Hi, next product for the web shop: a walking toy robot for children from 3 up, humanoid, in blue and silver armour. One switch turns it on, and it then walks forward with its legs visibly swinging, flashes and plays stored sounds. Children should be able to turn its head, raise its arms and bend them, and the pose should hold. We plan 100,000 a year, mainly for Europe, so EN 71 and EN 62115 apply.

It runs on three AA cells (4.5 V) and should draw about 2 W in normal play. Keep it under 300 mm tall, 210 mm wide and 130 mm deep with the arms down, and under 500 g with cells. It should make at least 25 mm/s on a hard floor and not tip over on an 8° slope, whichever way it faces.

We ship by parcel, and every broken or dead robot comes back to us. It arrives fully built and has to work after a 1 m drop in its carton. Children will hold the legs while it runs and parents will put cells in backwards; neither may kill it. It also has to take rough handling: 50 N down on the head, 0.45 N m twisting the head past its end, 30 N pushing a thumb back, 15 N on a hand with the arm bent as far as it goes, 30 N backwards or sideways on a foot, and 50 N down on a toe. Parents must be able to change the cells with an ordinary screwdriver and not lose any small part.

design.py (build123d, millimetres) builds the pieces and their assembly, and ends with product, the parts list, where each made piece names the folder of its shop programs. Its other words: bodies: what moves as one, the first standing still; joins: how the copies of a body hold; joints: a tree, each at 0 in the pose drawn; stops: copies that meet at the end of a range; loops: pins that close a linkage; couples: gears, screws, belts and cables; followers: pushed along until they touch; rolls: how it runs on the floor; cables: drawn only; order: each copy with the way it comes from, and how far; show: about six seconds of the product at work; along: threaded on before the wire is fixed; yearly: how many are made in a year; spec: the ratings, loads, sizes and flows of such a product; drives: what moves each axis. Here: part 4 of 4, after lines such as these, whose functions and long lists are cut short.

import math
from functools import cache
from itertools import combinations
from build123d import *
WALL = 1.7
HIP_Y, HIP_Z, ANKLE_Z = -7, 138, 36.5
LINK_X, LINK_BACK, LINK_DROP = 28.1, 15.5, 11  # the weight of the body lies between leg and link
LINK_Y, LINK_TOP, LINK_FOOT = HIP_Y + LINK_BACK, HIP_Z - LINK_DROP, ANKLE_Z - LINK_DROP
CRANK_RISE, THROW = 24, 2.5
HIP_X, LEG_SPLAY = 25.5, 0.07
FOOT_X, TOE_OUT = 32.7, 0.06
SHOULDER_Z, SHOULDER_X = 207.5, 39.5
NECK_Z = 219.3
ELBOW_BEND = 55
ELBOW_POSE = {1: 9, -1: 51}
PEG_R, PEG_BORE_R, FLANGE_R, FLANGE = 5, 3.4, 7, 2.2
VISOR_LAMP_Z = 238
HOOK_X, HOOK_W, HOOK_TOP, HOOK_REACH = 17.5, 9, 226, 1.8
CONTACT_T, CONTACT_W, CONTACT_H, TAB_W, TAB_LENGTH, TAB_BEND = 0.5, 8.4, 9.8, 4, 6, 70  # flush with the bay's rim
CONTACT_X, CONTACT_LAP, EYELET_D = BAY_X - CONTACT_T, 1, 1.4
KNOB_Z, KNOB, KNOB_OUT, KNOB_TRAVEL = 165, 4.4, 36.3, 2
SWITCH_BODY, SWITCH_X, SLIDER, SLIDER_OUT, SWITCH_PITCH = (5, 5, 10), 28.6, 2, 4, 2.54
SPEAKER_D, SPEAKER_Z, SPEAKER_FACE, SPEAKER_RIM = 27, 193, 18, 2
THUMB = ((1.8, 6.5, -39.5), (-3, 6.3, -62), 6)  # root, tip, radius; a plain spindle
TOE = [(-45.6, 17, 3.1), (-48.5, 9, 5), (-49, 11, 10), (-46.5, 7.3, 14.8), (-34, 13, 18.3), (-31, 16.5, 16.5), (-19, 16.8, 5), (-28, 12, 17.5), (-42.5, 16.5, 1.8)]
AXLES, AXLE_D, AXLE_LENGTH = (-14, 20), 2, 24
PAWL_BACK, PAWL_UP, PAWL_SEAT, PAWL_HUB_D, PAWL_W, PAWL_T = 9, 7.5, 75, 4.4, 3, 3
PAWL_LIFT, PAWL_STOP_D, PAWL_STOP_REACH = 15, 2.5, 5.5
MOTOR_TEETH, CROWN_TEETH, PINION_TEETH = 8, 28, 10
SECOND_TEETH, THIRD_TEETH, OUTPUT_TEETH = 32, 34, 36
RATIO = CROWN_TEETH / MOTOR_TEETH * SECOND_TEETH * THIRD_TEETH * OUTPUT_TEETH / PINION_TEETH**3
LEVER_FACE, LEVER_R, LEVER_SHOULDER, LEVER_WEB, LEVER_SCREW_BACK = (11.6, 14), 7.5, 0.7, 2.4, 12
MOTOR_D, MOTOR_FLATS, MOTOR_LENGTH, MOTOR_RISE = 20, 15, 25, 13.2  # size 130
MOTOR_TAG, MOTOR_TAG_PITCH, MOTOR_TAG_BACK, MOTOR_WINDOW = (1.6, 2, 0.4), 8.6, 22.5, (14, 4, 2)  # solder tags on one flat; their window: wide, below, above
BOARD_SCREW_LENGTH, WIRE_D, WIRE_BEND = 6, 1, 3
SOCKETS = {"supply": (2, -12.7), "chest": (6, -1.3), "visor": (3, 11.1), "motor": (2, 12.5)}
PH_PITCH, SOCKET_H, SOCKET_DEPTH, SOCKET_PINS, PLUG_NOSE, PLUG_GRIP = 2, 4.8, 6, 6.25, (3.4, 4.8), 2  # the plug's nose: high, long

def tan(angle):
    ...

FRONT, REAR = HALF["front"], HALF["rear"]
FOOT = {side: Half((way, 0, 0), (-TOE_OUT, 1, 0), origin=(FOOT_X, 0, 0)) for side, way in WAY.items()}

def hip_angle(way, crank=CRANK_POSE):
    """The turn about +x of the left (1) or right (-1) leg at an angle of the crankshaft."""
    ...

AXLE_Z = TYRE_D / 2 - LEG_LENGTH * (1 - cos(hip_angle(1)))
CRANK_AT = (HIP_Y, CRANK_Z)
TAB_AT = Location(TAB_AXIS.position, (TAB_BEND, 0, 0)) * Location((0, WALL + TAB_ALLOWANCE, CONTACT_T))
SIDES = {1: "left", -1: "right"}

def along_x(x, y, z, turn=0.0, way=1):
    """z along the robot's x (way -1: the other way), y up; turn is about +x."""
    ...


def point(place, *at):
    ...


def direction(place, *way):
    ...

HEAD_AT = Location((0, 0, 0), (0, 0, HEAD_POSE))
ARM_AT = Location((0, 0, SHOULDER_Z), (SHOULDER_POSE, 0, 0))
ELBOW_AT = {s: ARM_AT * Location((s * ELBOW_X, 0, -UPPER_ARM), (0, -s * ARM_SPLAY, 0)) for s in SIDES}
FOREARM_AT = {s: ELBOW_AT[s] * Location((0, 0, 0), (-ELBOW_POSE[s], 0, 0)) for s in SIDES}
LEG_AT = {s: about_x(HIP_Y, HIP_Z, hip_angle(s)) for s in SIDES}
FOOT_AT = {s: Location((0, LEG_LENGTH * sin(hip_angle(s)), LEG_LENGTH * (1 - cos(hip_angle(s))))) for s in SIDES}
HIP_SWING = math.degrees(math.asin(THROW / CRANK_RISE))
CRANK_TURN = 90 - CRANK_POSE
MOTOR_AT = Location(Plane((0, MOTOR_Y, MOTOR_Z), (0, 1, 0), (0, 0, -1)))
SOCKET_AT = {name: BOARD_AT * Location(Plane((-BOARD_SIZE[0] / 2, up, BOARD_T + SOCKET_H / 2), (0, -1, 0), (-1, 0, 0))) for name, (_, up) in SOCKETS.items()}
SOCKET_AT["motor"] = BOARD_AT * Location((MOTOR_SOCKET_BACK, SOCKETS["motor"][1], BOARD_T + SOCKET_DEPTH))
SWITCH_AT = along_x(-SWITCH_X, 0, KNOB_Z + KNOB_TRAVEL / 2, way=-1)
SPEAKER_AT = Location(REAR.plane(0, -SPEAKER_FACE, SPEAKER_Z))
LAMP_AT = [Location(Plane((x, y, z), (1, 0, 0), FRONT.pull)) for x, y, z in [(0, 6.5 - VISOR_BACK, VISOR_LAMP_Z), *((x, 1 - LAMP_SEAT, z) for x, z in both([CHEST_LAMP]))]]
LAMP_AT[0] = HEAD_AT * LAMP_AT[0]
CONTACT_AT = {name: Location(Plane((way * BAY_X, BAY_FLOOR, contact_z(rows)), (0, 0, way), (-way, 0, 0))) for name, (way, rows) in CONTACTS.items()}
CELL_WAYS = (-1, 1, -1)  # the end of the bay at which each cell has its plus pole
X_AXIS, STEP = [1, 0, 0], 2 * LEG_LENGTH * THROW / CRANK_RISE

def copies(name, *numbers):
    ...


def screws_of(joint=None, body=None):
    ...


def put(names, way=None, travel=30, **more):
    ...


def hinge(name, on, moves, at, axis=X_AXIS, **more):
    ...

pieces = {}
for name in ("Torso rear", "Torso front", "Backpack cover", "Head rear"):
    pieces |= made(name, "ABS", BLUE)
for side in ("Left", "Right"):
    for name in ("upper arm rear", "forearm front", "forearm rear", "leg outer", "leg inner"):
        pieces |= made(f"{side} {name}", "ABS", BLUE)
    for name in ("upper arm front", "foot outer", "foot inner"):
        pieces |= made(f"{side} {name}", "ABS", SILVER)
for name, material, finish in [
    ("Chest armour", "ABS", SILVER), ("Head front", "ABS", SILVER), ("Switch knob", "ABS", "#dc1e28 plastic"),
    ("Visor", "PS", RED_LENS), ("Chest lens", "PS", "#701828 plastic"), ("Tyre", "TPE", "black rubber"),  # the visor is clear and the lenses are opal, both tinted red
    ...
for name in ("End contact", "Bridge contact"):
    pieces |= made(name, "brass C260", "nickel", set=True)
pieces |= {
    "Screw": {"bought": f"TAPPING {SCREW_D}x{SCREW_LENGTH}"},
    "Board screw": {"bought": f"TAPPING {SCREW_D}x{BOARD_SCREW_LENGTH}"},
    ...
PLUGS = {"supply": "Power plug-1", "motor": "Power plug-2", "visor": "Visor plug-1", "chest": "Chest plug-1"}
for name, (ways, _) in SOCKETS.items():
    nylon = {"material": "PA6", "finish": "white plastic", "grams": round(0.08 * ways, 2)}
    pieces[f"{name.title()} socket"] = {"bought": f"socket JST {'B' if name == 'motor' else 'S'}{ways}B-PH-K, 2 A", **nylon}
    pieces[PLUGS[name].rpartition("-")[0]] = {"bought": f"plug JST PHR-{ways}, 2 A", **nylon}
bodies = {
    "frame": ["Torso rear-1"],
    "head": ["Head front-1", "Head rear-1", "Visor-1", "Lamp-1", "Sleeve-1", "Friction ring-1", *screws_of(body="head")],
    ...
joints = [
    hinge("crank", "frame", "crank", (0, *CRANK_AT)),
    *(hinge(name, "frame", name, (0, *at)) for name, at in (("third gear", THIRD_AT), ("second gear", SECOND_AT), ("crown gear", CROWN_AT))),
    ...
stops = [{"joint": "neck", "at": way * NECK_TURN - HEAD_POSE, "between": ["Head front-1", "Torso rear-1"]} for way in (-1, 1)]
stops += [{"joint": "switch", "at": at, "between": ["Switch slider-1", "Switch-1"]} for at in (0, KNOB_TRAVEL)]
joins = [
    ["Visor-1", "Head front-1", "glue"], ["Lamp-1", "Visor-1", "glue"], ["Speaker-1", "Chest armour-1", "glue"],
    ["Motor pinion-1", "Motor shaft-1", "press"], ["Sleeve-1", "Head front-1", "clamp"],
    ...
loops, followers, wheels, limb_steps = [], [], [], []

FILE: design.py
for n, (s, side) in enumerate(SIDES.items(), 1):
    Side, out, inward = side.title(), (s, 0, 0), (-s, 0, 0)
    upper_arm_back, forearm_back = direction(ARM_AT, 0, 1, 0), direction(FOREARM_AT[s], 0, 1, 0)
    elbow_axis, axles, rings = direction(ELBOW_AT[s], 1, 0, 0), copies("Axle", *range(4 * n - 3, 4 * n + 1)), copies("Elbow ring", 2 * n - 1, 2 * n)
    bodies |= {
        f"{side} upper arm": [f"{Side} upper arm front-1", f"{Side} upper arm rear-1", f"Friction ring-{n + 1}", *rings, *screws_of(body=f"{side} upper arm")],
        f"{side} forearm": [f"{Side} forearm front-1", f"{Side} forearm rear-1", *screws_of(body=f"{side} forearm")],
        f"{side} leg": [f"{Side} leg outer-1", f"{Side} leg inner-1", f"{Side} hip lever-1", f"Ankle pin-{n}", *screws_of(body=f"{side} leg")],
        f"{side} link": [f"Levelling link-{n}"],
        f"{side} foot": [f"{Side} foot outer-1", f"{Side} foot inner-1", f"Link pin-{n}", *axles, *screws_of(body=f"{side} foot")],
    }
    swing = [-HIP_SWING - hip_angle(s), HIP_SWING - hip_angle(s)]
    elbow = [ELBOW_POSE[s] - ELBOW_BEND, ELBOW_POSE[s]]
    joints += [
        hinge(f"{side} shoulder", "frame", f"{side} upper arm", (s * SHOULDER_X, 0, SHOULDER_Z), holds_by=[f"Friction ring-{n + 1}", "Torso rear-1"]),
        hinge(f"{side} elbow", f"{side} upper arm", f"{side} forearm", point(ELBOW_AT[s], 0, 0, 0), elbow_axis, range=elbow, holds_by=[rings[0], f"{Side} forearm rear-1"]),
        hinge(f"{side} hip", "frame", f"{side} leg", (s * HIP_X, HIP_Y, HIP_Z), range=swing),
        hinge(f"{side} link", "frame", f"{side} link", (s * LINK_X, LINK_Y, LINK_TOP), range=swing),
        hinge(f"{side} ankle", f"{side} leg", f"{side} foot", point(FOOT_AT[s], s * FOOT_X, HIP_Y, ANKLE_Z), range=[-swing[1], -swing[0]]),
    ]
    stops += [{"joint": f"{side} elbow", "at": at, "between": [f"{Side} upper arm {half}-1", f"{Side} forearm {half}-1"]} for at, half in zip(elbow, ("rear", "front"))]
    loops += [
        {"between": [f"{side} leg", "crank"], "type": "slot", "at": point(along_x(0, *CRANK_AT, CRANK_TURN, s), THROW, 0, sum(LEVER_FACE) / 2), "axis": X_AXIS, "along": direction(LEG_AT[s], 0, 0, 1)},
        {"between": [f"{side} link", f"{side} foot"], "at": point(FOOT_AT[s], s * LINK_X, LINK_Y, LINK_FOOT), "axis": X_AXIS},
    ]
    foot_steps = [put(f"{Side} foot outer-1"), put([*axles, f"Link pin-{n}"], inward)]
    for k, (y, end) in enumerate(zip(AXLES, ("toe", "heel")), 2 * n - 1):
        roller_name, pawl_name = f"{side} {end} roller", f"{side} {end} pawl"
        bodies |= {roller_name: [f"Roller-{k}", f"Tyre-{k}"], pawl_name: [f"Pawl-{k}"]}
        joints += [hinge(roller_name, f"{side} foot", roller_name, point(FOOT_AT[s], s * FOOT_X, y, AXLE_Z)),
                   hinge(pawl_name, f"{side} foot", pawl_name, point(FOOT_AT[s], s * FOOT_X, y + PAWL_BACK, AXLE_Z + PAWL_UP), range=[-PAWL_LIFT, 0])]
        stops.append({"joint": pawl_name, "at": -PAWL_LIFT, "between": [f"Pawl-{k}", f"{Side} foot {'outer' if s > 0 else 'inner'}-1"]})
        followers.append({"joint": pawl_name, "between": [f"Pawl-{k}", f"Roller-{k}"], "toward": 1})
        joins.append([f"Tyre-{k}", f"Roller-{k}", "press"])
        wheels.append([roller_name, f"Tyre-{k}"])
        limb_steps.append({"group": roller_name, "steps": [put(f"Roller-{k}"), put(f"Tyre-{k}", (-1, 0, 0), 15)]})
        ratchet = [put(f"@{roller_name}", inward), put(f"Pawl-{k}", inward)]
        foot_steps += ratchet if side == "left" else ratchet[::-1]  # the teeth face +x in both feet
    foot_steps += [put(f"Levelling link-{n}", inward), put(f"{Side} foot inner-1", inward), put(screws_of(f"{side} foot"), inward), put(f"Ankle pin-{n}", inward)]
    limb_steps += [
        {"group": f"{side} foot", "steps": foot_steps},
        {"group": f"{side} leg", "steps": [
            put(f"{Side} leg inner-1"), put(f"{Side} hip lever-1", inward), put(screws_of(f"{side} lever"), out), put(f"@{side} foot", out, 50),
            put(f"{Side} leg outer-1", out), put(screws_of(f"{side} leg"), inward), put(screws_of(f"{side} hip"), out)]},
        {"group": f"{side} arm", "steps": [
            put(f"{Side} upper arm front-1"), put(f"{Side} upper arm rear-1", upper_arm_back), put(screws_of(f"{side} upper arm"), upper_arm_back),
            put(f"Friction ring-{n + 1}", inward, 10), put(rings[0], elbow_axis, 10), put(rings[1], [-v for v in elbow_axis], 10),
            put(f"{Side} forearm front-1", path=[direction(FOREARM_AT[s], 0, -3, 0), direction(FOREARM_AT[s], 0, -10, -25)]), put(f"{Side} forearm rear-1", forearm_back), put(screws_of(f"{side} forearm"), forearm_back)]},
    ]

LEFT, RIGHT, AHEAD, BEHIND, NAPE = (1, 0, 0), (-1, 0, 0), (0, -1, 0), (0, 1, 0), direction(HEAD_AT, 0, 1, 0)
order = [
    *limb_steps,
    {"group": "motor", "steps": [put(["Motor-1", "Motor shaft-1"]), put("Motor pinion-1", (0, 0, -1), 10)]},
    {"group": "crankshaft", "steps": [put("Crankshaft-1"), put("Clutch disc-1", LEFT, 12)]},
    {"group": "board", "steps": [put("Board-1"), put([f"{name.title()} socket-1" for name in SOCKETS], LEFT, 10)]},
    {"group": "drive", "steps": [
        put("Gearbox left-1"), put("Crank-1", LEFT), put(copies("Gear pin", 1, 2, 3), RIGHT),
        *(put(name, RIGHT) for name in ("Crown gear-1", "@crankshaft", "Output gear-1", "Clutch spring-1", "Third gear-1", "Second gear-1", "@motor", "Gearbox right-1")),
        put(screws_of("gearbox"), RIGHT), put("Crank-2", RIGHT), put(["Rod-1", "Link rod-1"], LEFT, 60), put("@board", LEFT), put(copies("Board screw", 1, 2), LEFT), put(PLUGS["motor"], LEFT, 10),
        put("@left leg", LEFT, 50), put("Retainer screw-1", LEFT, 40), put("@right leg", RIGHT, 50), put("Retainer screw-2", RIGHT, 40)]},
    {"group": "head", "steps": [
        put("Head front-1"), put("Visor-1", NAPE), put("Lamp-1", NAPE), put("Sleeve-1", NAPE), put("Head rear-1", NAPE), put(screws_of("head"), NAPE), put("Friction ring-1", (0, 0, -1), 10)]},
    {"group": "chest", "steps": [put("Chest armour-1"), put(copies("Chest lens", 1, 2), AHEAD, 10), put(["Speaker-1", *copies("Lamp", 2, 3)], BEHIND)]},
    {"group": "switch", "steps": [put(["Switch-1", "Switch slider-1"]), put("Switch knob-1", RIGHT, 10)]},
    *({"group": f"contact {n}", "steps": [put(name), put(f"Cell spring-{n}", (way, 0, 0), 10)]} for n, (name, way) in enumerate(zip(("Bridge contact-1", "Bridge contact-2", "End contact-2"), CELL_WAYS), 1)),
    put("Torso rear-1"), put("Cover nut-1", AHEAD), put("End contact-1", BEHIND), *(put(f"@contact {n}", BEHIND) for n in (1, 2, 3)),
    *(put(name, AHEAD, 70) for name in ("@switch", "@drive", "@left arm", "@right arm", "@head")),
    put([PLUGS[name] for name in ("supply", "visor", "chest")], AHEAD, 10), put("Torso front-1", AHEAD, 70), put("@chest", AHEAD, 40),
    put(screws_of("torso"), BEHIND, 50), put(copies("Cell", 1, 2, 3), BEHIND),
    put("Backpack cover-1", path=[[0, 0, -HOOK_REACH - 0.1], [0, 25, 0]]), put("Cover screw-1", BEHIND),
]


def way_in(name, number):
    """The last corner before a way of a plug, and the place where the wire enters it; the ways count from 1."""
    return [point(SOCKET_AT[name], (number - (SOCKETS[name][0] + 1) / 2) * PH_PITCH, 0, PLUG_GRIP + out) for out in (WIRE_BEND + 0.3, 0)]


def wire(colour, *corners):
    """A wire that runs straight from corner to corner and bends round each; above the neck's flange it turns with the head."""
    corners = [Vector(corner) for corner in corners]
    ways = [(b - a).normalized() for a, b in zip(corners, corners[1:])]
    stations = [(corners[0], ways[0])]
    for corner, before, after in zip(corners[1:], ways, ways[1:]):
        reach = WIRE_BEND * tan(before.get_angle(after) / 2)
        stations += [(corner - before * reach, before), (corner + after * reach, after)]
    stations.append((corners[-1], ways[-1]))
    return {"d": WIRE_D, "finish": f"{colour} plastic", "through": [["head" if at.Z > NECK_Z - WALL - FLANGE else "frame", list(at), list(way)] for at, way in stations]}


# One rail: 4.5 V from three AA cells. The motor (3.6 ohm) takes 0.25 A walking, 0.4 A against the clutch and 1.25 A as it starts, the speaker 0.2 A
# and the lamps 0.03 A: 1.5 A at most, through a 3 A switch and 2 A plugs. A resettable fuse holds 0.75 A; MOSFET Q3 blocks reversed cells.
# Cells + > waist switch (the only stop) > supply plug, way 2; cells - > way 1. Motor: low-side MOSFET Q1 with diode and capacitor, motor plug.
# Visor lamp: sound chip and resistor, visor plug. Chest plug: left lamp on ways 1 and 2, speaker (transistor Q2) on 3 and 4, right lamp on 5 and 6.
# The chest's leads lie in loops beside the gearbox, so that it can lie open beside the torso while it is plugged in. No sensors, brakes or encoders.
DOWN = (0, 0, -1)
eyelet = {name: point(CONTACT_AT[name] * TAB_AT, 0, TAB_W / 2 - TAB_LENGTH - EYELET_D / 2, CONTACT_T) for name in ("plus", "minus")}
common, on = (Vector(point(SWITCH_AT, 0, y, -SWITCH_BODY[0] - 2.5)) for y in (0, SWITCH_PITCH))
minus, plus = way_in("supply", 1), way_in("supply", 2)
cables = [
    wire("red", eyelet["plus"], (-30, 7, 181), (on.X, 7, 178), on + (0, 7, 0), on),
    wire("red", common, common + (0, -8, 0), (-19, -10, 174), (-13, *plus[0][1:]), *plus),
    wire("black", eyelet["minus"], (31, 8, 210), (31, 8, 178), (24, 3, 178), (24, *minus[0][1:]), *minus),
]
for k, (pole, colour) in enumerate(((-1, "black"), (1, "red"))):
    s = 0.55 * pole
    tag, end = Vector(point(MOTOR_AT, pole * MOTOR_TAG_PITCH / 2, MOTOR_FLATS / 2 + MOTOR_TAG[1], -MOTOR_TAG_BACK)), way_in("motor", 1 + k)
    cables.append(wire(colour, tag, (*end[0][:2], tag.Z), *end))
    neck, end = [point(HEAD_AT, s, 0, z) for z in (VISOR_LAMP_Z, 213.6)], way_in("visor", 1 + 2 * k)
    cables.append(wire(colour, point(LAMP_AT[0], 1.25 * pole, 0, -4), *neck, (11.2, s - 6, 213.6), (11.2, s - 6, 187 - 4 * k), (10.3, end[0][1], 206.5 - k), *end))
    lead, end = Vector(point(LAMP_AT[1], 1.25 * pole, 0, -4)), way_in("chest", 1 + k)
    cables.append(wire(colour, lead, (lead.X, 2 - s, lead.Z), (31 + s, 2, 196), (31 + s, 2, 181), (31 + s, -8, 181), (30 + s, -8, 195 - k), (24, end[0][1], 194 - k), *end))
    lead, end = Vector(point(SPEAKER_AT, 0, 0, SPEAKER_RIM + 0.8)) + (-9, 0, -2 * pole), way_in("chest", 3 + k)
    cables.append(wire("yellow", lead, (-15 + s, -12, lead.Z), (-15 + s, 9, lead.Z), (-15 + s, 9, 179.5), (-15 + s, s - 12.5, 179.5), (10 + s, end[0][1], 179 - s), *end))
    lead, end = Vector(point(LAMP_AT[2], 1.25 * pole, 0, -4)), way_in("chest", 5 + k)
    cables.append(wire(colour, lead, (lead.X, 5, lead.Z), (-18 + s, 5, 195), (-18 + s, 5, 177.5), (-18 + s, s - 14, 177.5), (12 + s, end[0][1], 177.3 - s), *end))

product = {
    "name": "Walking toy robot with lights and sound",
    "yearly": 100000,
    "pieces": pieces,
    "bodies": bodies,
    "joins": joins,
    "joints": joints,
    "stops": stops,
    "loops": loops,
    "couples": [
        {"follows": "third gear", "drive": "crank", "ratio": -OUTPUT_TEETH / PINION_TEETH, "between": ["Third gear-1", "Output gear-1"]},
        {"follows": "second gear", "drive": "third gear", "ratio": -THIRD_TEETH / PINION_TEETH, "between": ["Second gear-1", "Third gear-1"]},
        {"follows": "crown gear", "drive": "second gear", "ratio": -SECOND_TEETH / PINION_TEETH, "between": ["Crown gear-1", "Second gear-1"]},
        {"follows": "rotor", "drive": "crown gear", "ratio": CROWN_TEETH / MOTOR_TEETH, "between": ["Motor pinion-1", "Crown gear-1"]},
    ],
    "followers": followers,
    "rolls": {"along": list(AHEAD), "wheels": wheels},
    # 1 mN m at 8000 rpm through 137 : 1, of which six tenths arrive: 0.08 N m. Walking takes 0.03; the clutch slips at 0.06 greased and 0.09 dry.
    "drives": [{"joint": "crank", "by": ["Motor-1", "Motor shaft-1"], "rated": 0.05, "peak": 0.09, "speed": round(8000 * 6 / RATIO)}],
    "cables": cables,
    "order": order,
    "show": [
        {"move": {"switch": KNOB_TRAVEL}, "seconds": 0.3},
        {"light": True, "seconds": 0.3},
        {"move": {"crank": 720, "roll": 4 * STEP}, "seconds": 2.1, "steady": True},
        {"move": {"neck": -45, "left shoulder": -70, "left elbow": -40, "right shoulder": -35, "right elbow": 40}, "seconds": 1.2},
        {"move": {"crank": 1440, "roll": 8 * STEP, "neck": 20, "right shoulder": -75}, "seconds": 2.1, "steady": True},
    ],
    "spec": {"grams": 415, "size": [None, None, 270], "volts": 4.5, "watts": 2, "loads": [
        {"on": "Head rear-1", "newtons": 50, "way": list(DOWN)}, {"joint": "neck", "newton_metres": 0.45},
        *({"joint": f"{side} elbow", "newtons": 15} for side in SIDES.values()),
        {"on": "Left forearm front-1", "newtons": 30, "way": direction(FOREARM_AT[1], 0, 1, 0), "at": point(FOREARM_AT[1], *FRONT.at(*THUMB[1]))},
        *({"on": "Left foot outer-1", "newtons": 30, "way": list(way)} for way in (BEHIND, LEFT)),
        {"on": "Left foot outer-1", "newtons": 50, "way": list(DOWN), "at": point(FOOT_AT[1], *FOOT["outer"].at(*TOE[3]))}]},
}
